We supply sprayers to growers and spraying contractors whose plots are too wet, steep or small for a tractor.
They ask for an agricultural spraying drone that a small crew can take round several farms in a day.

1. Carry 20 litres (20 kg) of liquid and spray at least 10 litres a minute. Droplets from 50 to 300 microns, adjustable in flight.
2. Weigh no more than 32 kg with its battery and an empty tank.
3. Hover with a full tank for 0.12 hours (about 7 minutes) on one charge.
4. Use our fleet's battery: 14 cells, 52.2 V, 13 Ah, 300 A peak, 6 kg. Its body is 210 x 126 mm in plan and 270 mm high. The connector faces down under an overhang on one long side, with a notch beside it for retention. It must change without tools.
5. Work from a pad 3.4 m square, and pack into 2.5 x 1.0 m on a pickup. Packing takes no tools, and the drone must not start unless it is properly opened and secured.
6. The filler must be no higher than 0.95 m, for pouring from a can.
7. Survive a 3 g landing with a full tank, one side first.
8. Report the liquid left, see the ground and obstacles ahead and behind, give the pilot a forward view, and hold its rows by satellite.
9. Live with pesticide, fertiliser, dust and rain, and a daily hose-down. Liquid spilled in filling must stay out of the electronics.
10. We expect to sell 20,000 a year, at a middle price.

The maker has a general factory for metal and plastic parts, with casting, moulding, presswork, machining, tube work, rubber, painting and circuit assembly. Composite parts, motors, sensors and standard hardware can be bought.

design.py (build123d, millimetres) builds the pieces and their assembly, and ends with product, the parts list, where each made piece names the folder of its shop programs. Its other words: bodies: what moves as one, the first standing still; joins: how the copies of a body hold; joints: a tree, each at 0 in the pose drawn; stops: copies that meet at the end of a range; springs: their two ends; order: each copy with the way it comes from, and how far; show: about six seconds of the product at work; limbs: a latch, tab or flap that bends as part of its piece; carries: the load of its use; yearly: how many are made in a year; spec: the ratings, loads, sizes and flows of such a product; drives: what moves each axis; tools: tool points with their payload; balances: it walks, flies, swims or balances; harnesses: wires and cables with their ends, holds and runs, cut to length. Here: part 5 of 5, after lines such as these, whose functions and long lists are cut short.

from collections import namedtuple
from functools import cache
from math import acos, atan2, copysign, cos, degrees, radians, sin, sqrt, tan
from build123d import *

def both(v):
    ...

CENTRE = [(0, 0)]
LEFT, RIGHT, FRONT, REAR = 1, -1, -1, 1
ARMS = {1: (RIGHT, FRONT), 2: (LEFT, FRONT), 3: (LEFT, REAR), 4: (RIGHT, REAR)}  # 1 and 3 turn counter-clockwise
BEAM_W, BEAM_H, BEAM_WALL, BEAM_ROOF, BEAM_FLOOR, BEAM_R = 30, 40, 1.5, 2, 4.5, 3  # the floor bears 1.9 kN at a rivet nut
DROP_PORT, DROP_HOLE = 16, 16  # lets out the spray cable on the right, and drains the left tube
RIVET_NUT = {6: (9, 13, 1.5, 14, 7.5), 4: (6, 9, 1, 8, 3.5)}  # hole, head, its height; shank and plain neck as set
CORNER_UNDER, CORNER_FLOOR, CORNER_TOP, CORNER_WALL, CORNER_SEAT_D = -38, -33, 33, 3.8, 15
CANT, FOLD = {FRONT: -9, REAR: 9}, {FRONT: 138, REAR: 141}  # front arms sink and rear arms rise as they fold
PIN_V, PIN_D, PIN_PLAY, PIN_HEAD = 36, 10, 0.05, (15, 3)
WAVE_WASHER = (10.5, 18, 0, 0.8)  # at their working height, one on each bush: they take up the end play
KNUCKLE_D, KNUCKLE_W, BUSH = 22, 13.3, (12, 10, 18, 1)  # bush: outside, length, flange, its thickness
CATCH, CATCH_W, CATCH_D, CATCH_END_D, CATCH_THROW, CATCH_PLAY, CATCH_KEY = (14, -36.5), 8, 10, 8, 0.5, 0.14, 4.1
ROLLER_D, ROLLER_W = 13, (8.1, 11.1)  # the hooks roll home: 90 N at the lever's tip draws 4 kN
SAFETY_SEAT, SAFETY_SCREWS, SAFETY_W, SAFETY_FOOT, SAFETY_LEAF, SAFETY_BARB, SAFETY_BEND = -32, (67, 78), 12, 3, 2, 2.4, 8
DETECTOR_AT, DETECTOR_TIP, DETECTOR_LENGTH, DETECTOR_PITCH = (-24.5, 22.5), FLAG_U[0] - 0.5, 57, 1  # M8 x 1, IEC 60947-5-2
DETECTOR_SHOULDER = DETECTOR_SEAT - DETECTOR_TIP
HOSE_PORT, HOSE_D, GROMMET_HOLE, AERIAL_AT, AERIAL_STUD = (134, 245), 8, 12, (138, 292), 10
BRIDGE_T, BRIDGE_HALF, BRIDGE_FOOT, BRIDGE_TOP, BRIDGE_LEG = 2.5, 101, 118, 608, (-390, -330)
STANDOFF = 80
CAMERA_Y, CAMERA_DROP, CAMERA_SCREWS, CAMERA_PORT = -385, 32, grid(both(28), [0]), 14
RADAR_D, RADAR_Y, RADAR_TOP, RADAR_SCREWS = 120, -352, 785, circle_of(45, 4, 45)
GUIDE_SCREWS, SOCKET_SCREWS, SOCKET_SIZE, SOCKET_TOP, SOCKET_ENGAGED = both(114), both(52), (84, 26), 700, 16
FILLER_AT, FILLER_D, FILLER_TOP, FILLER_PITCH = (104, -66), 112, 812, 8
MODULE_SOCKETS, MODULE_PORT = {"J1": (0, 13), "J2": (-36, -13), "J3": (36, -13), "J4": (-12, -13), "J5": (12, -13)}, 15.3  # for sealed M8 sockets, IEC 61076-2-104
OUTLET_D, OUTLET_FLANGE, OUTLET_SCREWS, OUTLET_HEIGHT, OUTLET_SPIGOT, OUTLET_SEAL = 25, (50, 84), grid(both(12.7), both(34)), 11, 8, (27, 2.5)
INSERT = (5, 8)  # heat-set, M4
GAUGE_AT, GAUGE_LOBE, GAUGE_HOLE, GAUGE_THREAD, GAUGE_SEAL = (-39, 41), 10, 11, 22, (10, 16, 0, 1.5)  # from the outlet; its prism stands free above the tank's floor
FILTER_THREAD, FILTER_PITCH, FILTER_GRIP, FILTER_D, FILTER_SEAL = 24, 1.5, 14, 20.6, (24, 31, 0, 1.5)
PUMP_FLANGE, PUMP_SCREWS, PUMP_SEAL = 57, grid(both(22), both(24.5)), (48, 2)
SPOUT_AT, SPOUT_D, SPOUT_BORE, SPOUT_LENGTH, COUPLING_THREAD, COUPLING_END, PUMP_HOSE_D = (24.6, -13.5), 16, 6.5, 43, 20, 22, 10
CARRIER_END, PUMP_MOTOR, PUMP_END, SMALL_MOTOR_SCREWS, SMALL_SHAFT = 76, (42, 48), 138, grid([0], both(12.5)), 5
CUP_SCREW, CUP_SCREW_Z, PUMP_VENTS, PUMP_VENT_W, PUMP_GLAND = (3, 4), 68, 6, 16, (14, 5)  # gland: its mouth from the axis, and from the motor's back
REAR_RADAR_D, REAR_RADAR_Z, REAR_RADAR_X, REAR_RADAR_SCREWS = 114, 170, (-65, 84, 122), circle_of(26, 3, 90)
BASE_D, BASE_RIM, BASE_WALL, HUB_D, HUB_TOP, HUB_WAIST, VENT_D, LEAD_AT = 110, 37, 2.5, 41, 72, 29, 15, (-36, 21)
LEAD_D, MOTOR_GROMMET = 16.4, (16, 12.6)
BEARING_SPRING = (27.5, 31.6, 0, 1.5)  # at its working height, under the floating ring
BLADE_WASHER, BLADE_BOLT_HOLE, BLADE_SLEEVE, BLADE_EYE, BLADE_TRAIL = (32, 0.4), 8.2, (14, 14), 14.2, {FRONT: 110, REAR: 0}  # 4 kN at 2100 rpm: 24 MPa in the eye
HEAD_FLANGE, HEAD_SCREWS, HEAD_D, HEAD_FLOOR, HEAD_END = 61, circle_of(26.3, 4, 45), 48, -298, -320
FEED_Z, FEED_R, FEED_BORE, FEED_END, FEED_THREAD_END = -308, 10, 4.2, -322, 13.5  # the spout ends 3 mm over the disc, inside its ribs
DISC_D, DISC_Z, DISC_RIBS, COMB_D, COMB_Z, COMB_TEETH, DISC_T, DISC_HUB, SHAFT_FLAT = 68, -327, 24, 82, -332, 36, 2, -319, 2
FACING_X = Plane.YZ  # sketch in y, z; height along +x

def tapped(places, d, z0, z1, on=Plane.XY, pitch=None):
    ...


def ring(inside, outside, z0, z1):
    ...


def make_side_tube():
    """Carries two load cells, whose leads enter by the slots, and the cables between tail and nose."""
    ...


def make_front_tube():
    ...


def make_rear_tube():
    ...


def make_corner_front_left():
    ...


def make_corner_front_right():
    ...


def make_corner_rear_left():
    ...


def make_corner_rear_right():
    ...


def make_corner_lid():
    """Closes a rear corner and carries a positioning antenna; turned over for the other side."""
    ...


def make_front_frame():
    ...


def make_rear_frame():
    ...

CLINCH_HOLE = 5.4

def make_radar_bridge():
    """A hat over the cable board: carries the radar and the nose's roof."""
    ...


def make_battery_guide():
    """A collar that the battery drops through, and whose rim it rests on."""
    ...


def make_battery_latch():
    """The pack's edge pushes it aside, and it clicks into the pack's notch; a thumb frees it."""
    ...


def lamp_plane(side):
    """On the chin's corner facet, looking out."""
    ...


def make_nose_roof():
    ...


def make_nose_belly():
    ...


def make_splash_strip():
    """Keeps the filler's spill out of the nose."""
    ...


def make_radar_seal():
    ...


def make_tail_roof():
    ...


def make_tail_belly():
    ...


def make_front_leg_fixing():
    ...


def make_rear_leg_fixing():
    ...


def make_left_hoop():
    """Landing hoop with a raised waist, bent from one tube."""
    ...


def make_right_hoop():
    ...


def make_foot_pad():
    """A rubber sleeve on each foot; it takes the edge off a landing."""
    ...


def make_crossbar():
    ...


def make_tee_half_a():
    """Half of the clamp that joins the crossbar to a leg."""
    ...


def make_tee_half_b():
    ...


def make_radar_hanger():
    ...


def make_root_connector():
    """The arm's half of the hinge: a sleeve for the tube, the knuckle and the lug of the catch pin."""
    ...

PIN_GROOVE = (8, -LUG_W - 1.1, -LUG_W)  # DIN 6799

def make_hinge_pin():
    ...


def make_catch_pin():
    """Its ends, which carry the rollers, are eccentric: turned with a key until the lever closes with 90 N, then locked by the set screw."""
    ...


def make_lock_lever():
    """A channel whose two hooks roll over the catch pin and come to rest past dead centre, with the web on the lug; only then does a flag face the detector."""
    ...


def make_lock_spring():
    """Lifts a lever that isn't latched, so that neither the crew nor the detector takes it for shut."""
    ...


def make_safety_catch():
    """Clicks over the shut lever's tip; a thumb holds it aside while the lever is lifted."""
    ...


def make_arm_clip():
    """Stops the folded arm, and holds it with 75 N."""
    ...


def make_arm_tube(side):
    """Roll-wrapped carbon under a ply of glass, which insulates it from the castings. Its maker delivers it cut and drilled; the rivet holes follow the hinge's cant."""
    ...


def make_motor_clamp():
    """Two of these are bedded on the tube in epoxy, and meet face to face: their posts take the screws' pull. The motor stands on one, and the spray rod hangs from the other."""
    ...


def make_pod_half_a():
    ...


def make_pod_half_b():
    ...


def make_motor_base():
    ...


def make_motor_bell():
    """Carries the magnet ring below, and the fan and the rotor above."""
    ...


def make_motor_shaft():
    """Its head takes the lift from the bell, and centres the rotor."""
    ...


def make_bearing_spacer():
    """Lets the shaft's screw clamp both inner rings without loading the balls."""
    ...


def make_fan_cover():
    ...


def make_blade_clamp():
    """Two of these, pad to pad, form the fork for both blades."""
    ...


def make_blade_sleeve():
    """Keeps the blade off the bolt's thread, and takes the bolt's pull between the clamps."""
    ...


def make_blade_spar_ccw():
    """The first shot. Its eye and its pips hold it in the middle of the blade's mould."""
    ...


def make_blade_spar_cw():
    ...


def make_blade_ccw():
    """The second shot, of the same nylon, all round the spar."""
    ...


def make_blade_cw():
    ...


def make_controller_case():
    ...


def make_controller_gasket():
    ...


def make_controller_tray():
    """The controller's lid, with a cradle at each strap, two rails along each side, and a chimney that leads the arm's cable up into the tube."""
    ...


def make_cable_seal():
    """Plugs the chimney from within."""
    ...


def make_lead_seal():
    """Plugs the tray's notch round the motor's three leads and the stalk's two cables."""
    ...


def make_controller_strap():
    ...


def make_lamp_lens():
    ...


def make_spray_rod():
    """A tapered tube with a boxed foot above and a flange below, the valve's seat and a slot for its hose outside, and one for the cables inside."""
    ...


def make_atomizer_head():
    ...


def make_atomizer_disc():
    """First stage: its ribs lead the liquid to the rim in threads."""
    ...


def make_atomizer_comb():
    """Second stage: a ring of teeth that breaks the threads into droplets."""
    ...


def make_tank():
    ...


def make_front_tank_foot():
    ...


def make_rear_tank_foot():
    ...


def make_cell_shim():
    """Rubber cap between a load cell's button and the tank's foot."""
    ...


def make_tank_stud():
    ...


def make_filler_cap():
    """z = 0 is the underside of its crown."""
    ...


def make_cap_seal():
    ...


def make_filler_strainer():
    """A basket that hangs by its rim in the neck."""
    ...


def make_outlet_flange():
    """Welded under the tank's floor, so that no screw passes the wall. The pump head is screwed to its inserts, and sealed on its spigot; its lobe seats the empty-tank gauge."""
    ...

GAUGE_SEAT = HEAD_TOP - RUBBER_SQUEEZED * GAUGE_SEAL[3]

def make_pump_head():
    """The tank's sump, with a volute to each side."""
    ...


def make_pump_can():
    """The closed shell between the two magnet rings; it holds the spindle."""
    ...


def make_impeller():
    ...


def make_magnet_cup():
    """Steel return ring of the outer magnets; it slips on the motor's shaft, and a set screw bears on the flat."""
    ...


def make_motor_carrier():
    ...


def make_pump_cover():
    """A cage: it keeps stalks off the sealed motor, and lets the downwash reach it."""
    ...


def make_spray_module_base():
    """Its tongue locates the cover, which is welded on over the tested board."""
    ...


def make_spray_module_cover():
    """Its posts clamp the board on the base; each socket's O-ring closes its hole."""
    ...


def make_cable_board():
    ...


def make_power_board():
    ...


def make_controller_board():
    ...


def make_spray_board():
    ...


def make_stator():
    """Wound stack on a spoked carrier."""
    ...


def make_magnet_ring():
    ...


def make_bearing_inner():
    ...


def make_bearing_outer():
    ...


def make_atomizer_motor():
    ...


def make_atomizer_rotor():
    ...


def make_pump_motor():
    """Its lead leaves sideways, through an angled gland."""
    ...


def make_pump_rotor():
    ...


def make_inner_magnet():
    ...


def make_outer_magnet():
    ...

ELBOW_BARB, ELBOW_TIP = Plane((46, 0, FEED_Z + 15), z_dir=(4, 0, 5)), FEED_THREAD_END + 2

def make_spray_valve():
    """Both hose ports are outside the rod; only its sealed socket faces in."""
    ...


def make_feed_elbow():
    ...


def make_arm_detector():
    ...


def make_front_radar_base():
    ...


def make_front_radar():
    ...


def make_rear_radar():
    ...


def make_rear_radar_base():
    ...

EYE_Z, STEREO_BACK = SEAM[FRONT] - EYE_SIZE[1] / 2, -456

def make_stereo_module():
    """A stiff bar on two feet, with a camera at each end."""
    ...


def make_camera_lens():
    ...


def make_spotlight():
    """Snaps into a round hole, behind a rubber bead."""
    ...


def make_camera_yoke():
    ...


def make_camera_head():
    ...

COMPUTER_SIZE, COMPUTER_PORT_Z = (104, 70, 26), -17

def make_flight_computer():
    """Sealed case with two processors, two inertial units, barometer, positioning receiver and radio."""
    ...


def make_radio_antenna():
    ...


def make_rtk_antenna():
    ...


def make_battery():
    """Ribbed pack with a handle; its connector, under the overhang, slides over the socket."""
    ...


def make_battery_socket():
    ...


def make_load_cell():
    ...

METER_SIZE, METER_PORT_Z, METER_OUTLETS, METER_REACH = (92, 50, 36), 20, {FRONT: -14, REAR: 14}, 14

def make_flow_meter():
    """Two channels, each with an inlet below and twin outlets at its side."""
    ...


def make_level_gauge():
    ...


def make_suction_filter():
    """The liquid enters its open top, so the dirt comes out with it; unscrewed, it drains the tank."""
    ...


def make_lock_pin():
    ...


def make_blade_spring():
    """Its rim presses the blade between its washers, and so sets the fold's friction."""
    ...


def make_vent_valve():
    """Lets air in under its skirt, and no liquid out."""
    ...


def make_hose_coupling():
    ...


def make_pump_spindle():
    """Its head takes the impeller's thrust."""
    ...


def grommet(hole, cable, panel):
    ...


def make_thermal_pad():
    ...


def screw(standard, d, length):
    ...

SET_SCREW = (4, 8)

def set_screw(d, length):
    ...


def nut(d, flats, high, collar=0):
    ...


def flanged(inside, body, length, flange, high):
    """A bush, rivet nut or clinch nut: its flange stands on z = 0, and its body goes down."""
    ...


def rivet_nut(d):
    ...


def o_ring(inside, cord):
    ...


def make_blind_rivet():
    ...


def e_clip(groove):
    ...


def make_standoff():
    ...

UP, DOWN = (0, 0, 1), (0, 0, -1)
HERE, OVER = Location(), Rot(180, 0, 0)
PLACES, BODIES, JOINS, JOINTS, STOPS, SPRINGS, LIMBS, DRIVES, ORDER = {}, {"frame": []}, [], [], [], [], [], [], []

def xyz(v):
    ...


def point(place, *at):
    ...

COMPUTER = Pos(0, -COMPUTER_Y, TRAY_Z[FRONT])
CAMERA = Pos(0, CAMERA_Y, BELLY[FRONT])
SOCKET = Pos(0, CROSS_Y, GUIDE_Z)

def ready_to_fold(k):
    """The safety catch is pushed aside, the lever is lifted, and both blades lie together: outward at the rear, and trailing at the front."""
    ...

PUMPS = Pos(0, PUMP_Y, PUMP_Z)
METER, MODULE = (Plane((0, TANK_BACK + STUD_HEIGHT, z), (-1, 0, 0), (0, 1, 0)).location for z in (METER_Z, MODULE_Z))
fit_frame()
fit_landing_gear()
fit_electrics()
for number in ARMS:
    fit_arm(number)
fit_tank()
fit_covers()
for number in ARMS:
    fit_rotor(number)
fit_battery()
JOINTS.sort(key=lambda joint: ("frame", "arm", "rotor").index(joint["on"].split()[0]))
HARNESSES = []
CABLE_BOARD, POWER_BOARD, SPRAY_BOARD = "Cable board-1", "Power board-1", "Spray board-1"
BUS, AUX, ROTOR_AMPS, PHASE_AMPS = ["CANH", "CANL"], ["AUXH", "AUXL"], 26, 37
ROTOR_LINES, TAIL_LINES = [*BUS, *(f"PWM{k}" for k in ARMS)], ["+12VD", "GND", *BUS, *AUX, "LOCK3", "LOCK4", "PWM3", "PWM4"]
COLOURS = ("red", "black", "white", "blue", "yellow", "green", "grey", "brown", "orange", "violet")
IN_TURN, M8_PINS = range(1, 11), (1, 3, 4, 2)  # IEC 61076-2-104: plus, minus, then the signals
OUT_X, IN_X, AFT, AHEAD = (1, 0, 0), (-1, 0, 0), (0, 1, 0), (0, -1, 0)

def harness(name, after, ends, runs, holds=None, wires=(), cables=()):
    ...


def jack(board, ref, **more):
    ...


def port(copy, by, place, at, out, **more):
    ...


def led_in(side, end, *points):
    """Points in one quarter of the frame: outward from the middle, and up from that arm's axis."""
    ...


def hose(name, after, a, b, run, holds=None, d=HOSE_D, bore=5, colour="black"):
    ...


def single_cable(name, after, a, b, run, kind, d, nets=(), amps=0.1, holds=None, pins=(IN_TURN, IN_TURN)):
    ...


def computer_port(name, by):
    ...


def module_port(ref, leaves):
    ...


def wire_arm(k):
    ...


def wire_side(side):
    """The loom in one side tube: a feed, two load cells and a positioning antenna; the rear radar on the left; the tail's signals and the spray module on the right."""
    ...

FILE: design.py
def wire_body():
    back = SOCKET_SIZE[1] / 2
    harness("Battery leads", "Cell shim-4", {"socket": port("Battery socket-1", "lead", SOCKET, (0, back, 11), AFT, row=list(OUT_X), pitch=14), "board": jack(POWER_BOARD, "J1")},
            [["socket", 195, [0, 345, 634], "board"]],
            wires=[[net, f"socket.{pin}", f"board.{pin}", f"AWG8 silicone {COLOURS[net == 'GND']}", 2 * ROTOR_AMPS] for pin, net in enumerate(("VBAT", "VBAT", "GND", "GND"), 1)])
    single_cable("Battery data", "Cell shim-4", port("Battery socket-1", "lead", SOCKET, (33, back, 11), AFT), jack(POWER_BOARD, "J11"), [160, [18, 320, 618]], "3x0.14 twisted cable", 3.2, [*AUX, "GND"])
    single_cable("Computer cable", "Cell shim-4", jack(CABLE_BOARD, "J18"), computer_port("link", "M8 4"), [235, [8, -345, 578], [8, -280, 560], [2, -272, 520]],
                 "4x0.34 twisted pair cable", 4.8, ["+12V", "GND", *AUX], 1.9, pins=(IN_TURN, M8_PINS))
    single_cable("Rotor bus cable", "Cell shim-4", jack(CABLE_BOARD, "J20"), computer_port("rotors", "M8 6"), [245, [-14, -345, 578], [-12, -280, 556], [-30, -272, 520]],
                 "6x0.14 twisted pair cable", 4.4, ROTOR_LINES)
    single_cable("Stereo cable", "Cell shim-4", port("Stereo module-1", "lead", HERE, (0, STEREO_BACK - 10, EYE_Z - 11), DOWN),
                 port("Flight computer-1", "USB-C", COMPUTER, (0, -COMPUTER_SIZE[1] / 2, COMPUTER_PORT_Z), AHEAD, row=list(OUT_X)), [75], "USB cable", 3.6)
    single_cable("Camera cable", "Standoff-4", port("Camera yoke-1", "lead", CAMERA, (0, 0, 0), UP), computer_port("camera", "M8 4"), [190, [12, -360, 466], [34, -295, 464], [42, -282, 484]], "USB cable", 3.2)
    single_cable("Radar cable", "@radar", port("Front radar base-1", "JST PH 4", HERE, (0, RADAR_Y, BRIDGE_TOP), DOWN, row=list(OUT_X)), jack(CABLE_BOARD, "J15", keyed="coloured sleeve"),
                 [120, [-6, -395, 580]], "4x0.22 twisted pair cable", 4.4, ["+12VR", "GND", *AUX], 1)
    for n, (side, name) in enumerate(((LEFT, "Left"), (RIGHT, "Right")), 1):
        single_cable(f"{name} lamp lead", "@chin", port(f"Spotlight-{n}", "lead", lamp_plane(side).location, (0, 0, -16), DOWN), jack(CABLE_BOARD, f"J{15 + n}"),
                     [145, *led_in(side, FRONT, (78, 432, -68), (80, 464, -38), (80, 458, -4))], "2x0.22 cable", 3, ["+12VR", "LIGHTS"], 0.42)


def wire_tank():
    for n, (side, name) in enumerate(((LEFT, "Left"), (RIGHT, "Right")), 1):
        gland = port(f"Pump motor-{n}", "lead", PUMPS, (side * (CARRIER_END + PUMP_MOTOR[1] + PUMP_GLAND[1]), PUMP_GLAND[0], 0), AFT)
        single_cable(f"{name} pump lead", "@spray module", gland, module_port(f"J{1 + n}", DOWN), [270, [side * 122, -20, 275], [side * 80, 46, 335], [side * 40, 48, 370]],
                     "4x0.25 cable", 4.6, [f"VPUMP{n}", "GND", f"PWM{n}", f"SPEED{n}"], 1.5, pins=(IN_TURN, M8_PINS))
        hose(f"{name} pump hose", "Flow meter-1", port(f"Hose coupling-{n}", "fitting", PUMPS, (side * SPOUT_AT[0], SPOUT_LENGTH + COUPLING_END, SPOUT_AT[1]), AFT),
             port("Flow meter-1", "fitting", METER, (-side * SPOUT_AT[0], -METER_SIZE[1] / 2 - METER_REACH, METER_PORT_Z), AHEAD), [117], d=PUMP_HOSE_D, bore=SPOUT_BORE)
    single_cable("Meter lead", "@spray module", port("Flow meter-1", "lead", METER, (MODULE_SOCKETS["J4"][0], -17, METER_SIZE[2]), UP), module_port("J4", DOWN),
                 [69], "4x0.14 cable", 3.6, ["+12V", "GND", "FLOW1", "FLOW2"], pins=(IN_TURN, M8_PINS))
    single_cable("Gauge lead", "@spray module", port("Level gauge-1", "lead", PUMPS, (*GAUGE_AT, GAUGE_SEAT - 12), DOWN), module_port("J5", DOWN),
                 [235, [-42, -25, 252], [-42, 16, 288], [-16, 46, 340]], "3x0.14 cable", 3.2, ["+12V", "GND", "EMPTY"], pins=(IN_TURN, M8_PINS))


for number in ARMS:
    wire_arm(number)
for hand in (LEFT, RIGHT):
    wire_side(hand)
wire_body()
wire_tank()


def copies(name, piece):
    return [place * piece for place in PLACES[name]]


if __name__ == "__main__":
    assembly = Compound(children=[
        *copies("Side tube", make_side_tube()),  # Side tube
        *copies("Front tube", make_front_tube()),  # Front tube
        *copies("Rear tube", make_rear_tube()),  # Rear tube
        *copies("Corner front left", make_corner_front_left()),  # Corner front left
        *copies("Corner front right", make_corner_front_right()),  # Corner front right
        *copies("Corner rear left", make_corner_rear_left()),  # Corner rear left
        *copies("Corner rear right", make_corner_rear_right()),  # Corner rear right
        *copies("Corner lid", make_corner_lid()),  # Corner lid
        *copies("Front frame", make_front_frame()),  # Front frame
        *copies("Rear frame", make_rear_frame()),  # Rear frame
        *copies("Radar bridge", make_radar_bridge()),  # Radar bridge
        *copies("Battery guide", make_battery_guide()),  # Battery guide
        *copies("Battery latch", make_battery_latch()),  # Battery latch
        *copies("Nose roof", make_nose_roof()),  # Nose roof
        *copies("Nose belly", make_nose_belly()),  # Nose belly
        *copies("Splash strip", make_splash_strip()),  # Splash strip
        *copies("Radar seal", make_radar_seal()),  # Radar seal
        *copies("Tail roof", make_tail_roof()),  # Tail roof
        *copies("Tail belly", make_tail_belly()),  # Tail belly
        *copies("Front leg fixing", make_front_leg_fixing()),  # Front leg fixing
        *copies("Rear leg fixing", make_rear_leg_fixing()),  # Rear leg fixing
        *copies("Left hoop", make_left_hoop()),  # Left hoop
        *copies("Right hoop", make_right_hoop()),  # Right hoop
        *copies("Foot pad", make_foot_pad()),  # Foot pad
        *copies("Crossbar", make_crossbar()),  # Crossbar
        *copies("Tee half A", make_tee_half_a()),  # Tee half A
        *copies("Tee half B", make_tee_half_b()),  # Tee half B
        *copies("Radar hanger", make_radar_hanger()),  # Radar hanger
        *copies("Root connector", make_root_connector()),  # Root connector
        *copies("Hinge pin", make_hinge_pin()),  # Hinge pin
        *copies("Catch pin", make_catch_pin()),  # Catch pin
        *copies("Lock lever", make_lock_lever()),  # Lock lever
        *copies("Safety catch", make_safety_catch()),  # Safety catch
        *copies("Arm clip", make_arm_clip()),  # Arm clip
        *copies("Lock spring", make_lock_spring()),  # Lock spring
        *copies("Motor clamp", make_motor_clamp()),  # Motor clamp
        *copies("Pod half A", make_pod_half_a()),  # Pod half A
        *copies("Pod half B", make_pod_half_b()),  # Pod half B
        *copies("Motor base", make_motor_base()),  # Motor base
        *copies("Motor bell", make_motor_bell()),  # Motor bell
        *copies("Motor shaft", make_motor_shaft()),  # Motor shaft
        *copies("Bearing spacer", make_bearing_spacer()),  # Bearing spacer
        *copies("Fan cover", make_fan_cover()),  # Fan cover
        *copies("Blade clamp", make_blade_clamp()),  # Blade clamp
        *copies("Blade sleeve", make_blade_sleeve()),  # Blade sleeve
        *copies("Blade spar CCW", make_blade_spar_ccw()),  # Blade spar CCW
        *copies("Blade spar CW", make_blade_spar_cw()),  # Blade spar CW
        *copies("Blade CCW", make_blade_ccw()),  # Blade CCW
        *copies("Blade CW", make_blade_cw()),  # Blade CW
        *copies("Controller case", make_controller_case()),  # Controller case
        *copies("Controller gasket", make_controller_gasket()),  # Controller gasket
        *copies("Lead seal", make_lead_seal()),  # Lead seal
        *copies("Cable seal", make_cable_seal()),  # Cable seal

        *copies("Controller tray", make_controller_tray()),  # Controller tray
        *copies("Controller strap", make_controller_strap()),  # Controller strap
        *copies("Lamp lens", make_lamp_lens()),  # Lamp lens
        *copies("Spray rod", make_spray_rod()),  # Spray rod
        *copies("Atomizer head", make_atomizer_head()),  # Atomizer head
        *copies("Atomizer disc", make_atomizer_disc()),  # Atomizer disc
        *copies("Atomizer comb", make_atomizer_comb()),  # Atomizer comb
        *copies("Tank", make_tank()),  # Tank
        *copies("Front tank foot", make_front_tank_foot()),  # Front tank foot
        *copies("Rear tank foot", make_rear_tank_foot()),  # Rear tank foot
        *copies("Cell shim", make_cell_shim()),  # Cell shim
        *copies("Tank stud", make_tank_stud()),  # Tank stud
        *copies("Filler cap", make_filler_cap()),  # Filler cap
        *copies("Cap seal", make_cap_seal()),  # Cap seal
        *copies("Filler strainer", make_filler_strainer()),  # Filler strainer
        *copies("Outlet flange", make_outlet_flange()),  # Outlet flange
        *copies("Pump head", make_pump_head()),  # Pump head
        *copies("Pump can", make_pump_can()),  # Pump can
        *copies("Impeller", make_impeller()),  # Impeller
        *copies("Magnet cup", make_magnet_cup()),  # Magnet cup
        *copies("Motor carrier", make_motor_carrier()),  # Motor carrier
        *copies("Pump cover", make_pump_cover()),  # Pump cover
        *copies("Spray module base", make_spray_module_base()),  # Spray module base
        *copies("Spray module cover", make_spray_module_cover()),  # Spray module cover
        *copies("Cable board", make_cable_board()),  # Cable board
        *copies("Power board", make_power_board()),  # Power board
        *copies("Controller board", make_controller_board()),  # Controller board
        *copies("Spray board", make_spray_board()),  # Spray board
        *copies("Left arm tube", make_arm_tube(LEFT)),  # Left arm tube
        *copies("Right arm tube", make_arm_tube(RIGHT)),  # Right arm tube
        *copies("Stator", make_stator()),  # Stator
        *copies("Magnet ring", make_magnet_ring()),  # Magnet ring
        *copies("Bearing outer", make_bearing_outer()),  # Bearing outer
        *copies("Bearing inner", make_bearing_inner()),  # Bearing inner
        *copies("Atomizer motor", make_atomizer_motor()),  # Atomizer motor
        *copies("Atomizer rotor", make_atomizer_rotor()),  # Atomizer rotor
        *copies("Spray valve", make_spray_valve()),  # Spray valve
        *copies("Feed elbow", make_feed_elbow()),  # Feed elbow
        *copies("Pump motor", make_pump_motor()),  # Pump motor
        *copies("Pump rotor", make_pump_rotor()),  # Pump rotor
        *copies("Inner magnet", make_inner_magnet()),  # Inner magnet
        *copies("Outer magnet", make_outer_magnet()),  # Outer magnet
        *copies("Pump spindle", make_pump_spindle()),  # Pump spindle
        *copies("Hose coupling", make_hose_coupling()),  # Hose coupling
        *copies("Gauge seal", ring(*GAUGE_SEAL)),  # Gauge seal
        *copies("Vent valve", make_vent_valve()),  # Vent valve
        *copies("Pump seal", o_ring(*PUMP_SEAL)),  # Pump seal
        *copies("Outlet seal", o_ring(*OUTLET_SEAL)),  # Outlet seal
        *copies("Suction filter", make_suction_filter()),  # Suction filter
        *copies("Filter seal", ring(*FILTER_SEAL)),  # Filter seal
        *copies("Flow meter", make_flow_meter()),  # Flow meter
        *copies("Level gauge", make_level_gauge()),  # Level gauge
        *copies("Load cell", make_load_cell()),  # Load cell
        *copies("Arm detector", make_arm_detector()),  # Arm detector
        *copies("Front radar base", make_front_radar_base()),  # Front radar base
        *copies("Front radar", make_front_radar()),  # Front radar
        *copies("Rear radar base", make_rear_radar_base()),  # Rear radar base
        *copies("Rear radar", make_rear_radar()),  # Rear radar
        *copies("Stereo module", make_stereo_module()),  # Stereo module
        *copies("Camera lens", make_camera_lens()),  # Camera lens
        *copies("Spotlight", make_spotlight()),  # Spotlight
        *copies("Camera yoke", make_camera_yoke()),  # Camera yoke
        *copies("Camera head", make_camera_head()),  # Camera head
        *copies("Flight computer", make_flight_computer()),  # Flight computer
        *copies("Radio antenna", make_radio_antenna()),  # Radio antenna
        *copies("RTK antenna", make_rtk_antenna()),  # RTK antenna
        *copies("Battery", make_battery()),  # Battery
        *copies("Battery socket", make_battery_socket()),  # Battery socket
        *copies("Thermal pad", make_thermal_pad()),  # Thermal pad
        *copies("Hose grommet", grommet(GROMMET_HOLE, HOSE_D, CORNER_FLOOR - CORNER_UNDER)),  # Hose grommet
        *copies("Tube grommet", grommet(DROP_HOLE, DROP_HOLE - 4, BEAM_FLOOR)),  # Tube grommet
        *copies("Motor grommet", grommet(*MOTOR_GROMMET, BASE_WALL)),  # Motor grommet
        *copies("Hinge bush", flanged(PIN_D + 0.02, BUSH[0], BUSH[1] - BUSH[3], *BUSH[2:])),  # Hinge bush
        *copies("Wave washer", ring(*WAVE_WASHER)),  # Wave washer
        *copies("Bearing spring", ring(*BEARING_SPRING)),  # Bearing spring
        *copies("Lock pin", make_lock_pin()),  # Lock pin
        *copies("Catch roller", ring(CATCH_END_D, ROLLER_D, 0, ROLLER_W[1] - ROLLER_W[0])),  # Catch roller
        *copies("Set screw", set_screw(*SET_SCREW)),  # Set screw
        *copies("Cup screw", set_screw(*CUP_SCREW)),  # Cup screw
        *copies("E-clip", e_clip(PIN_GROOVE[0])),  # E-clip
        *copies("E-clip 5", e_clip(5)),  # E-clip 5
        *copies("E-clip 7", e_clip(7)),  # E-clip 7
        *copies("Blind rivet", make_blind_rivet()),  # Blind rivet
        *copies("Rivet nut M6", rivet_nut(6)),  # Rivet nut M6
        *copies("Rivet nut M4", rivet_nut(4)),  # Rivet nut M4
        *copies("Clinch nut", flanged(4, CLINCH_HOLE, 0.9, 7.9, 2)),  # Clinch nut
        *copies("Insert M4", ring(4, INSERT[0], -INSERT[1], 0)),  # Insert M4
        *copies("Standoff", make_standoff()),  # Standoff
        *copies("Shaft washer", ring(6.4, 18, 0, 1.6)),  # Shaft washer
        *copies("Washer M6", ring(6.4, 11, 0, 2)),  # Washer M6
        *copies("Blade washer", ring(BLADE_EYE, BLADE_WASHER[0], 0, BLADE_WASHER[1])),  # Blade washer
        *copies("Blade spring", make_blade_spring()),  # Blade spring
        *copies("Blade nut", nut(8, 13, 5)),  # Blade nut
        *copies("Antenna nut", nut(12, 18, 6)),  # Antenna nut
        *copies("Lock nut M3", nut(3, 5.5, 2.4, 1.6)),  # Lock nut M3
        *copies("Lock nut M4", nut(4, 7, 3.2, 1.8)),  # Lock nut M4
        *copies("Lock nut M5", nut(5, 8, 4.7, 1.5)),  # Lock nut M5
        *copies("Cap screw M6x65", screw("ISO4762", 6, 65)),  # Cap screw M6x65
        *copies("Cap screw M4x50", screw("ISO4762", 4, 50)),  # Cap screw M4x50
        *copies("Screw M3x6", screw("ISO7380", 3, 6)),  # Screw M3x6
        *copies("Screw M3x8", screw("ISO7380", 3, 8)),  # Screw M3x8
        *copies("Screw M3x16", screw("ISO7380", 3, 16)),  # Screw M3x16
        *copies("Screw M4x8", screw("ISO7380", 4, 8)),  # Screw M4x8
        *copies("Screw M4x10", screw("ISO7380", 4, 10)),  # Screw M4x10
        *copies("Screw M4x12", screw("ISO7380", 4, 12)),  # Screw M4x12
        *copies("Screw M4x16", screw("ISO7380", 4, 16)),  # Screw M4x16
        *copies("Screw M4x25", screw("ISO7380", 4, 25)),  # Screw M4x25
        *copies("Screw M4x35", screw("ISO7380", 4, 35)),  # Screw M4x35
        *copies("Screw M5x12", screw("ISO7380", 5, 12)),  # Screw M5x12
        *copies("Screw M5x35", screw("ISO7380", 5, 35)),  # Screw M5x35
        *copies("Screw M5x40", screw("ISO7380", 5, 40)),  # Screw M5x40
        *copies("Screw M6x12", screw("ISO7380", 6, 12)),  # Screw M6x12
        *copies("Screw M6x22", screw("ISO7380", 6, 22)),  # Screw M6x22
        *copies("Screw M6x30", screw("ISO7380", 6, 30)),  # Screw M6x30
        *copies("Screw M8x30", screw("ISO7380", 8, 30)),  # Screw M8x30
        *copies("Tapping screw 2.9x13", screw("TAPPING", 2.9, 13)),  # Tapping screw 2.9x13
        *copies("Tapping screw 2.9x9.5", screw("TAPPING", 2.9, 9.5)),  # Tapping screw 2.9x9.5
        *copies("Tapping screw 4.2x13", screw("TAPPING", 4.2, 13)),  # Tapping screw 4.2x13
    ])


# ---------------------------------------------------------------- product
def made(folder, material, finish):
    return {"folder": folder, "material": material, "finish": finish}


def threads(holes, male):
    return [{"male": male, "d": h.d, "pitch": h.pitch, "from": xyz(h.at), "to": xyz(h.at + h.along * h.depth)} for h in holes]


def unit(name, material, finish, grams, female=(), male=()):
    listed = threads(female, False) + threads(male, True)
    return {"bought": name, "material": material, "finish": finish, "grams": grams} | ({"threads": listed} if listed else {})


def stainless(name):
    return {"bought": name, "material": "stainless steel", "finish": "stainless steel"}


def patched(name):
    return stainless(name + " with locking patch")


BLACK, DARK, GREY, RADOME, COATED = "#1d1f21 plastic", "#33363a plastic", "#b9bdbd plastic", "#8c9095 plastic", "#2b2d30 paint"
A380, NYLON, ANODISED = "aluminium A380", "PA6-GF30", "#2b2d30 anodised"
OUTRUNNER = "frameless outrunner motor 10033, 48 KV, 52 V, 4000 W peak"
SPINNER = "sealed brushless motor 36 x 50 with driver and M8 socket, 52 V 165 W, 12000 rpm"
PUMP_DRIVE = "sealed brushless motor 42 x 48 with driver, 52 V 80 W, 8000 rpm"
COUPLING = "magnetic coupling, 6 poles, 0.3 N m: inner ring 22 sheathed in PPS, outer ring 37"
RADAR, GIMBAL = "phased array radar, 24 GHz, 12 V 12 W", "pilot's camera on a one-axis servo gimbal, 12 V 4 W"
PIECES = {
    "Side tube": made("side_tube", "aluminium 6061-T6", ANODISED),
    "Front tube": made("front_tube", "aluminium 6061-T6", ANODISED),
    "Rear tube": made("rear_tube", "aluminium 6061-T6", ANODISED),
    "Corner front left": made("corner_front_left", A380, COATED),
    "Corner front right": made("corner_front_right", A380, COATED),
    "Corner rear left": made("corner_rear_left", A380, COATED),
    "Corner rear right": made("corner_rear_right", A380, COATED),
    "Corner lid": made("corner_lid", "aluminium 5052-H32", ANODISED),
    "Front frame": made("front_frame", A380, COATED),
    "Rear frame": made("rear_frame", A380, COATED),
    "Radar bridge": made("radar_bridge", "aluminium 5052-H32", "aluminium"),
    "Battery guide": made("battery_guide", NYLON, BLACK),
    "Battery latch": made("battery_latch", "acetal (POM)", BLACK),
    "Nose roof": made("nose_roof", "ASA", GREY),
    "Nose belly": made("nose_belly", "ASA", GREY),
    "Splash strip": made("splash_strip", "foam", "black rubber"),
    "Radar seal": made("radar_seal", "foam", "black rubber"),
    "Tail roof": made("tail_roof", "ASA", GREY),
    "Tail belly": made("tail_belly", "ASA", GREY),
    "Front leg fixing": made("front_leg_fixing", A380, COATED),
    "Rear leg fixing": made("rear_leg_fixing", A380, COATED),
    "Left hoop": made("left_hoop", "aluminium 6061-T6", ANODISED),
    "Right hoop": made("right_hoop", "aluminium 6061-T6", ANODISED),
    "Foot pad": made("foot_pad", "rubber EPDM", "grey rubber"),
    "Crossbar": made("crossbar", "aluminium 6061-T6", ANODISED),
    "Tee half A": made("tee_half_a", NYLON, BLACK),
    "Tee half B": made("tee_half_b", NYLON, BLACK),
    "Radar hanger": made("radar_hanger", NYLON, BLACK),
    "Root connector": made("root_connector", A380, COATED),
    "Hinge pin": made("hinge_pin", "stainless steel 420", "stainless steel"),
    "Catch pin": made("catch_pin", "stainless steel 420", "stainless steel"),
    "Lock lever": made("lock_lever", "stainless steel 420", "stainless steel"),
    "Safety catch": made("safety_catch", "acetal (POM)", BLACK),
    "Arm clip": made("arm_clip", "acetal (POM)", BLACK),
    "Lock spring": made("lock_spring", "stainless steel 304", "stainless steel"),
    "Motor clamp": made("motor_clamp", A380, COATED),
    "Pod half A": made("pod_half_a", "ASA", DARK),
    "Pod half B": made("pod_half_b", "ASA", DARK),
    "Motor base": made("motor_base", A380, COATED),
    "Motor bell": made("motor_bell", A380, COATED),
    "Motor shaft": made("motor_shaft", "stainless steel 420", "stainless steel"),
    "Bearing spacer": made("bearing_spacer", "aluminium 6061-T6", "aluminium"),
    "Fan cover": made("fan_cover", "aluminium 5052-H32", ANODISED),
    "Blade clamp": made("blade_clamp", "aluminium 6061-T6", ANODISED),
    "Blade sleeve": made("blade_sleeve", "aluminium 6061-T6", ANODISED),
    "Blade spar CCW": made("blade_spar_ccw", NYLON, "#5b5e62 plastic"),
    "Blade spar CW": made("blade_spar_cw", NYLON, "#5b5e62 plastic"),
    "Blade CCW": made("blade_ccw", NYLON, "#5b5e62 plastic"),
    "Blade CW": made("blade_cw", NYLON, "#5b5e62 plastic"),
    "Controller case": made("controller_case", A380, COATED),
    "Controller gasket": made("controller_gasket", "foam", "black rubber"),  # closed-cell silicone
    "Lead seal": made("lead_seal", "silicone", "black rubber"),
    "Cable seal": made("cable_seal", "silicone", "black rubber"),
    "Controller tray": made("controller_tray", NYLON, DARK),
    "Controller strap": made("controller_strap", NYLON, BLACK),
    "Lamp lens": made("lamp_lens", "PC", "clear"),
    "Spray rod": made("spray_rod", NYLON, BLACK),
    "Atomizer head": made("atomizer_head", NYLON, BLACK),
    "Atomizer disc": made("atomizer_disc", "acetal (POM)", DARK),
    "Atomizer comb": made("atomizer_comb", "acetal (POM)", DARK),
    "Tank": made("tank", "HDPE", "#efe3b0 plastic"),
    "Front tank foot": made("front_tank_foot", "HDPE", BLACK),
    "Rear tank foot": made("rear_tank_foot", "HDPE", BLACK),
    "Cell shim": made("cell_shim", "rubber EPDM", "black rubber"),
    "Tank stud": made("tank_stud", "HDPE", BLACK),
    "Filler cap": made("filler_cap", "PP", "#55585a plastic"),
    "Cap seal": made("cap_seal", "foam", "black rubber"),  # closed-cell polyethylene
    "Filler strainer": made("filler_strainer", "PP", BLACK),
    "Outlet flange": made("outlet_flange", "HDPE", BLACK),
    "Pump head": made("pump_head", "PP-GF30", BLACK),
    "Pump can": made("pump_can", "PPS-GF40", BLACK),
    "Impeller": made("impeller", "PPS-GF40", DARK),
    "Magnet cup": made("magnet_cup", "free-cutting steel 11SMnPb30", "zinc steel"),
    "Motor carrier": made("motor_carrier", NYLON, BLACK),
    "Pump cover": made("pump_cover", NYLON, BLACK),
    "Spray module base": made("spray_module_base", NYLON, BLACK),
    "Spray module cover": made("spray_module_cover", NYLON, BLACK),
    "Cable board": made("cable_board", "FR4", "green"),
    "Power board": made("power_board", "FR4", "green"),
    "Controller board": made("controller_board", "FR4", "green"),
    "Spray board": made("spray_board", "FR4", "green"),
    "Left arm tube": unit("carbon fibre tube 45 x 42 with a glass outer ply, drilled left", "carbon fibre", DARK, 240),
    "Right arm tube": unit("carbon fibre tube 45 x 42 with a glass outer ply, drilled right", "carbon fibre", DARK, 240),
    "Stator": unit(OUTRUNNER, "steel", "copper", 650),
    "Magnet ring": unit(OUTRUNNER, "steel", "black paint", 300),
    "Bearing outer": {"bought": "BEARING 6002"},
    "Bearing inner": {"bought": "BEARING 6002"},
    "Atomizer motor": unit(SPINNER, "aluminium", "black paint", 140, tapped(SMALL_MOTOR_SCREWS, 3, 0, 7)),
    "Atomizer rotor": unit(SPINNER, "stainless steel", "stainless steel", 50, male=tapped(CENTRE, 5, COMB_Z - HEAD_FLOOR + 1, COMB_Z - HEAD_FLOOR - 8)),
    "Spray valve": unit("anti-drip solenoid valve 12 V 3 W, for 8 mm hose, M5 socket", "PP", BLACK, 55),
    "Feed elbow": unit("push-in elbow M8, for 8 mm hose", "PP", BLACK, 5, male=tapped([(0, FEED_Z)], 8, 23, ELBOW_TIP, FACING_X)),
    "Pump motor": unit(PUMP_DRIVE, "aluminium", "black paint", 160, tapped(SMALL_MOTOR_SCREWS, 3, 0, 7)),
    "Pump rotor": unit(PUMP_DRIVE, "stainless steel", "stainless steel", 50),
    "Inner magnet": unit(COUPLING, "neodymium", DARK, 24),
    "Outer magnet": unit(COUPLING, "neodymium", "nickel", 38),
    "Pump spindle": unit("alumina pump spindle 4 x 32 with thrust collar", "ceramic", "white plastic", 2),
    "Hose coupling": unit("push-in fitting M10 with FKM face seal, for 10 mm hose", "PP", BLACK, 7, male=tapped(CENTRE, 10, 0, -COUPLING_THREAD)),
    "Gauge seal": unit("sealing washer 10 x 16 x 1.5", "rubber FKM", "black rubber", 0.3),
    "Vent valve": unit("umbrella valve 16, for a 2.5 mm wall", "rubber FKM", "black rubber", 0.4) | {"flexible": True},
    "Pump seal": {"bought": "ORING 48x2", "material": "rubber FKM"},
    "Outlet seal": {"bought": "ORING 27x2.5", "material": "rubber FKM"},
    "Suction filter": unit("screw-in suction filter M24 x 1.5, stainless 50 mesh (0.3 mm)", "PP", BLACK, 12, male=tapped(CENTRE, FILTER_THREAD, 0, FILTER_GRIP, pitch=FILTER_PITCH)),
    "Filter seal": unit("sealing washer 24 x 31 x 1.5", "rubber FKM", "black rubber", 0.8),
    "Flow meter": unit("electromagnetic flow meter, 2 channels of 6 L/min, 12 V 1 W", "PP", BLACK, 190),
    "Level gauge": unit("optical level sensor M10, 12 V 0.1 W", "PPSU", BLACK, 10, male=tapped(CENTRE, 10, 0, -GAUGE_THREAD)),
    "Load cell": unit("beam load cell 30 kg with overload stop, 3 to 10 V, M5 socket", "aluminium", "aluminium", 50),
    "Arm detector": unit("inductive proximity sensor M8 x 1, all metals at 2 mm, NPN, 12 V 0.1 W", "stainless steel", "stainless steel", 17, male=tapped(CENTRE, 8, DETECTOR_SHOULDER, -DETECTOR_LENGTH, pitch=DETECTOR_PITCH)),
    "Front radar base": unit(RADAR, "aluminium", COATED, 170, tapped(RADAR_SCREWS, 4, 0, 10)),
    "Front radar": unit(RADAR, "ASA", RADOME, 300),
    "Rear radar base": unit("rear " + RADAR, "aluminium", COATED, 150, tapped(REAR_RADAR_SCREWS, 4, 0, -10)),
    "Rear radar": unit("rear " + RADAR, "ASA", RADOME, 280),
    "Stereo module": unit("stereo vision module, 12 V 4 W", "aluminium", DARK, 170),
    "Camera lens": unit("glass dome window 16", "glass", "black plastic", 2),
    "Spotlight": unit("LED spotlight 20 mm, snap-in, 12 V 5 W", "PC", "white plastic", 18),
    "Camera yoke": unit(GIMBAL, "PC", BLACK, 70, tapped(CAMERA_SCREWS, 4, 0, -10)),
    "Camera head": unit(GIMBAL, "PC", BLACK, 50),
    "Flight computer": unit("flight controller with RTK receiver and radio, 12 V 15 W", "aluminium", COATED, 260),
    "Radio antenna": unit("rod antenna 2.4 and 5.8 GHz, M12 stud", "PC", BLACK, 24, male=tapped(CENTRE, 12, 0, AERIAL_STUD)),
    "RTK antenna": unit("helical GNSS antenna, M12 stud", "ASA", GREY, 55, male=tapped(CENTRE, 12, 0, -12)),
    "Battery": unit("lithium battery pack 14S 52.2 V 13 Ah, 300 A peak, with switch, protection board, fuse and thermistor", "PC", DARK, 6000),
    "Battery socket": unit("battery connector with floating contacts, 60 V 200 A, 350 A for 30 s, anti-spark", "PBT-GF30 V0", BLACK, 160),
    "Thermal pad": unit("thermal pad 12 x 40 x 2", "silicone", "grey rubber", 2.4) | {"flexible": True},
    "Hose grommet": unit("rubber grommet 12 x 8, 5 mm panel", "rubber EPDM", "black rubber", 1) | {"flexible": True},
    "Tube grommet": unit("rubber grommet 16 x 12, 4.5 mm panel", "rubber EPDM", "black rubber", 1) | {"flexible": True},
    "Motor grommet": unit("silicone grommet 16 x 12.6, 2.5 mm panel", "silicone", "black rubber", 0.7) | {"flexible": True},
    "Hinge bush": unit("flanged plain bush 10 x 12 x 10, flange 18, plastic", "filled pa6 with solid lubricant", DARK, 0.7),
    "Wave washer": unit("wave spring washer 10.5 x 18 x 0.3, free height 1.5, 150 N at 0.8", "stainless spring steel 301", "stainless steel", 0.4) | {"flexible": True},
    "Bearing spring": unit("wave spring washer 27.5 x 31.6 x 0.3, free height 3, 90 N at 1.5", "stainless spring steel 301", "stainless steel", 0.5) | {"flexible": True},
    "Lock pin": unit("headed pin 6 x 25 with groove, hardened stainless", "stainless steel 420", "stainless steel", 6),
    "Catch roller": unit("track roller 8 x 13 x 3, hardened stainless, PTFE-lined bore", "stainless steel 420", "stainless steel", 1.9),
    "Set screw": patched("ISO4026 M4x8"),
    "Cup screw": patched("ISO4026 M3x4"),
    "E-clip": stainless("DIN6799 8") | {"flexible": True},
    "E-clip 5": stainless("DIN6799 5") | {"flexible": True},
    "E-clip 7": stainless("DIN6799 7") | {"flexible": True},
    "Blind rivet": unit("blind rivet 4 x 10, dome, stainless, grip 4.5 to 6.5", "stainless steel", "stainless steel", 1.3) | {"set": True},
    "Rivet nut M6": unit("blind rivet nut M6, flat head, grip 3 to 5.5, stainless", "stainless steel", "stainless steel", 4.7, tapped(CENTRE, 6, -RIVET_NUT[6][4], -RIVET_NUT[6][3])),
    "Rivet nut M4": unit("blind rivet nut M4, flat head, grip 0.5 to 3, stainless", "stainless steel", "stainless steel", 1.4, tapped(CENTRE, 4, -RIVET_NUT[4][4], -RIVET_NUT[4][3])),
    "Clinch nut": {"bought": "CLINCH M4"},
    "Insert M4": {"bought": "INSERT M4x8"},
    "Standoff": unit("hexagon standoff M4 x 80, male and female", "aluminium", "aluminium", 9, tapped(CENTRE, 4, STANDOFF, STANDOFF - 12), tapped(CENTRE, 4, 0, -8)),
    "Shaft washer": unit("large washer M6, ISO 7093", "stainless steel", "stainless steel", 2.8),
    "Washer M6": unit("wedge-locking washer pair M6", "stainless steel", "stainless steel", 0.9),
    "Blade washer": unit("PTFE washer 14.2 x 32 x 0.4", "PTFE", "white plastic", 0.6),
    "Blade spring": unit("stainless disc spring 28 x 14.2 x 0.8, free height 1.8, 680 N at 1.2", "stainless spring steel 301", "stainless steel", 2.9) | {"flexible": True},
    "Blade nut": unit("thin all-metal lock nut M8", "stainless steel", "stainless steel", 4, tapped(CENTRE, 8, 0, 5)),
    "Antenna nut": stainless("ISO4035 M12"),
    "Lock nut M3": stainless("ISO10511 M3"),
    "Lock nut M4": stainless("ISO10511 M4"),
    "Lock nut M5": stainless("ISO7040 M5"),
    "Cap screw M6x65": patched("ISO4762 M6x65"),
    "Cap screw M4x50": patched("ISO4762 M4x50"),
    "Screw M3x6": patched("ISO7380 M3x6"),
    "Screw M3x8": patched("ISO7380 M3x8"),
    "Screw M3x16": patched("ISO7380 M3x16"),
    "Screw M4x8": patched("ISO7380 M4x8"),
    "Screw M4x10": patched("ISO7380 M4x10"),
    "Screw M4x12": patched("ISO7380 M4x12"),
    "Screw M4x16": patched("ISO7380 M4x16"),
    "Screw M4x25": patched("ISO7380 M4x25"),
    "Screw M4x35": patched("ISO7380 M4x35"),
    "Screw M5x12": patched("ISO7380 M5x12"),
    "Screw M5x35": patched("ISO7380 M5x35"),
    "Screw M5x40": patched("ISO7380 M5x40"),
    "Screw M6x12": patched("ISO7380 M6x12"),
    "Screw M6x22": patched("ISO7380 M6x22"),
    "Screw M6x30": patched("ISO7380 M6x30"),
    "Screw M8x30": patched("ISO7380 M8x30"),
    "Tapping screw 2.9x13": stainless("TAPPING 2.9x13"),
    "Tapping screw 2.9x9.5": stainless("TAPPING 2.9x9.5"),
    "Tapping screw 4.2x13": stainless("TAPPING 4.2x13"),
}


def running(rotors, spray=0):
    return {f"rotor {k}": rotors for k in ARMS} | {f"atomizer {k}": spray for k in ARMS} | {"left pump": spray, "right pump": spray}


def folded(end):
    return {f"arm {k}": FOLD[end] for k in ARMS if ARMS[k][1] == end}


SHOW_TURNS = 7 * 360
PARKED = {joint: angle + SHOW_TURNS * joint.startswith("rotor") for k in ARMS for joint, angle in ready_to_fold(k).items()}
product = {
    "name": "Crop-spraying quadcopter",
    "yearly": 20000,
    "pieces": PIECES,
    "bodies": BODIES,
    "joins": JOINS,
    "joints": JOINTS,
    "stops": STOPS,
    "springs": SPRINGS,
    "limbs": LIMBS,
    "drives": DRIVES,
    "harnesses": HARNESSES,
    "order": ORDER,
    "balances": True,  # in flight, by its rotors; on the ground it stands on its hoops
    "tools": [{"on": "Tank-1", "at": [0, FILLER_AT[1], 540], "payload_kg": 20}],  # the rated fill; 27 litres to the brim
    "carries": [{"on": ["Tank-1"], "newtons": 200}],
    "spec": {"grams": 32000, "volts": 52.2, "watts": 5400, "run_hours": 0.12,
             "flows": [{"of": "water", "bar": 0.05, "in": point(PUMPS, 0, 0, 100), "out": point(PUMPS, x, SPOUT_LENGTH - 3, SPOUT_AT[1]), "bore": 1} for x in both(SPOUT_AT[0])]},  # the tank's head; each pump adds 1.3 bar
    "show": [{"move": running(680) | {"camera": 60}, "seconds": 1.5}, {"move": running(SHOW_TURNS - 140, 3600) | {"camera": 0}, "seconds": 3, "steady": True},
             {"move": {f"safety {k}": SAFETY_BEND for k in ARMS}, "seconds": 0.2}, {"move": PARKED, "seconds": 1}, {"move": folded(FRONT), "seconds": 1},
             {"move": folded(REAR) | {rotor: PARKED[rotor] - BLADE_TRAIL[FRONT] for rotor in ("rotor 1", "rotor 2")}, "seconds": 1},
             {"move": {limb["name"]: 0 for limb in LIMBS}, "seconds": 0.2}],
}
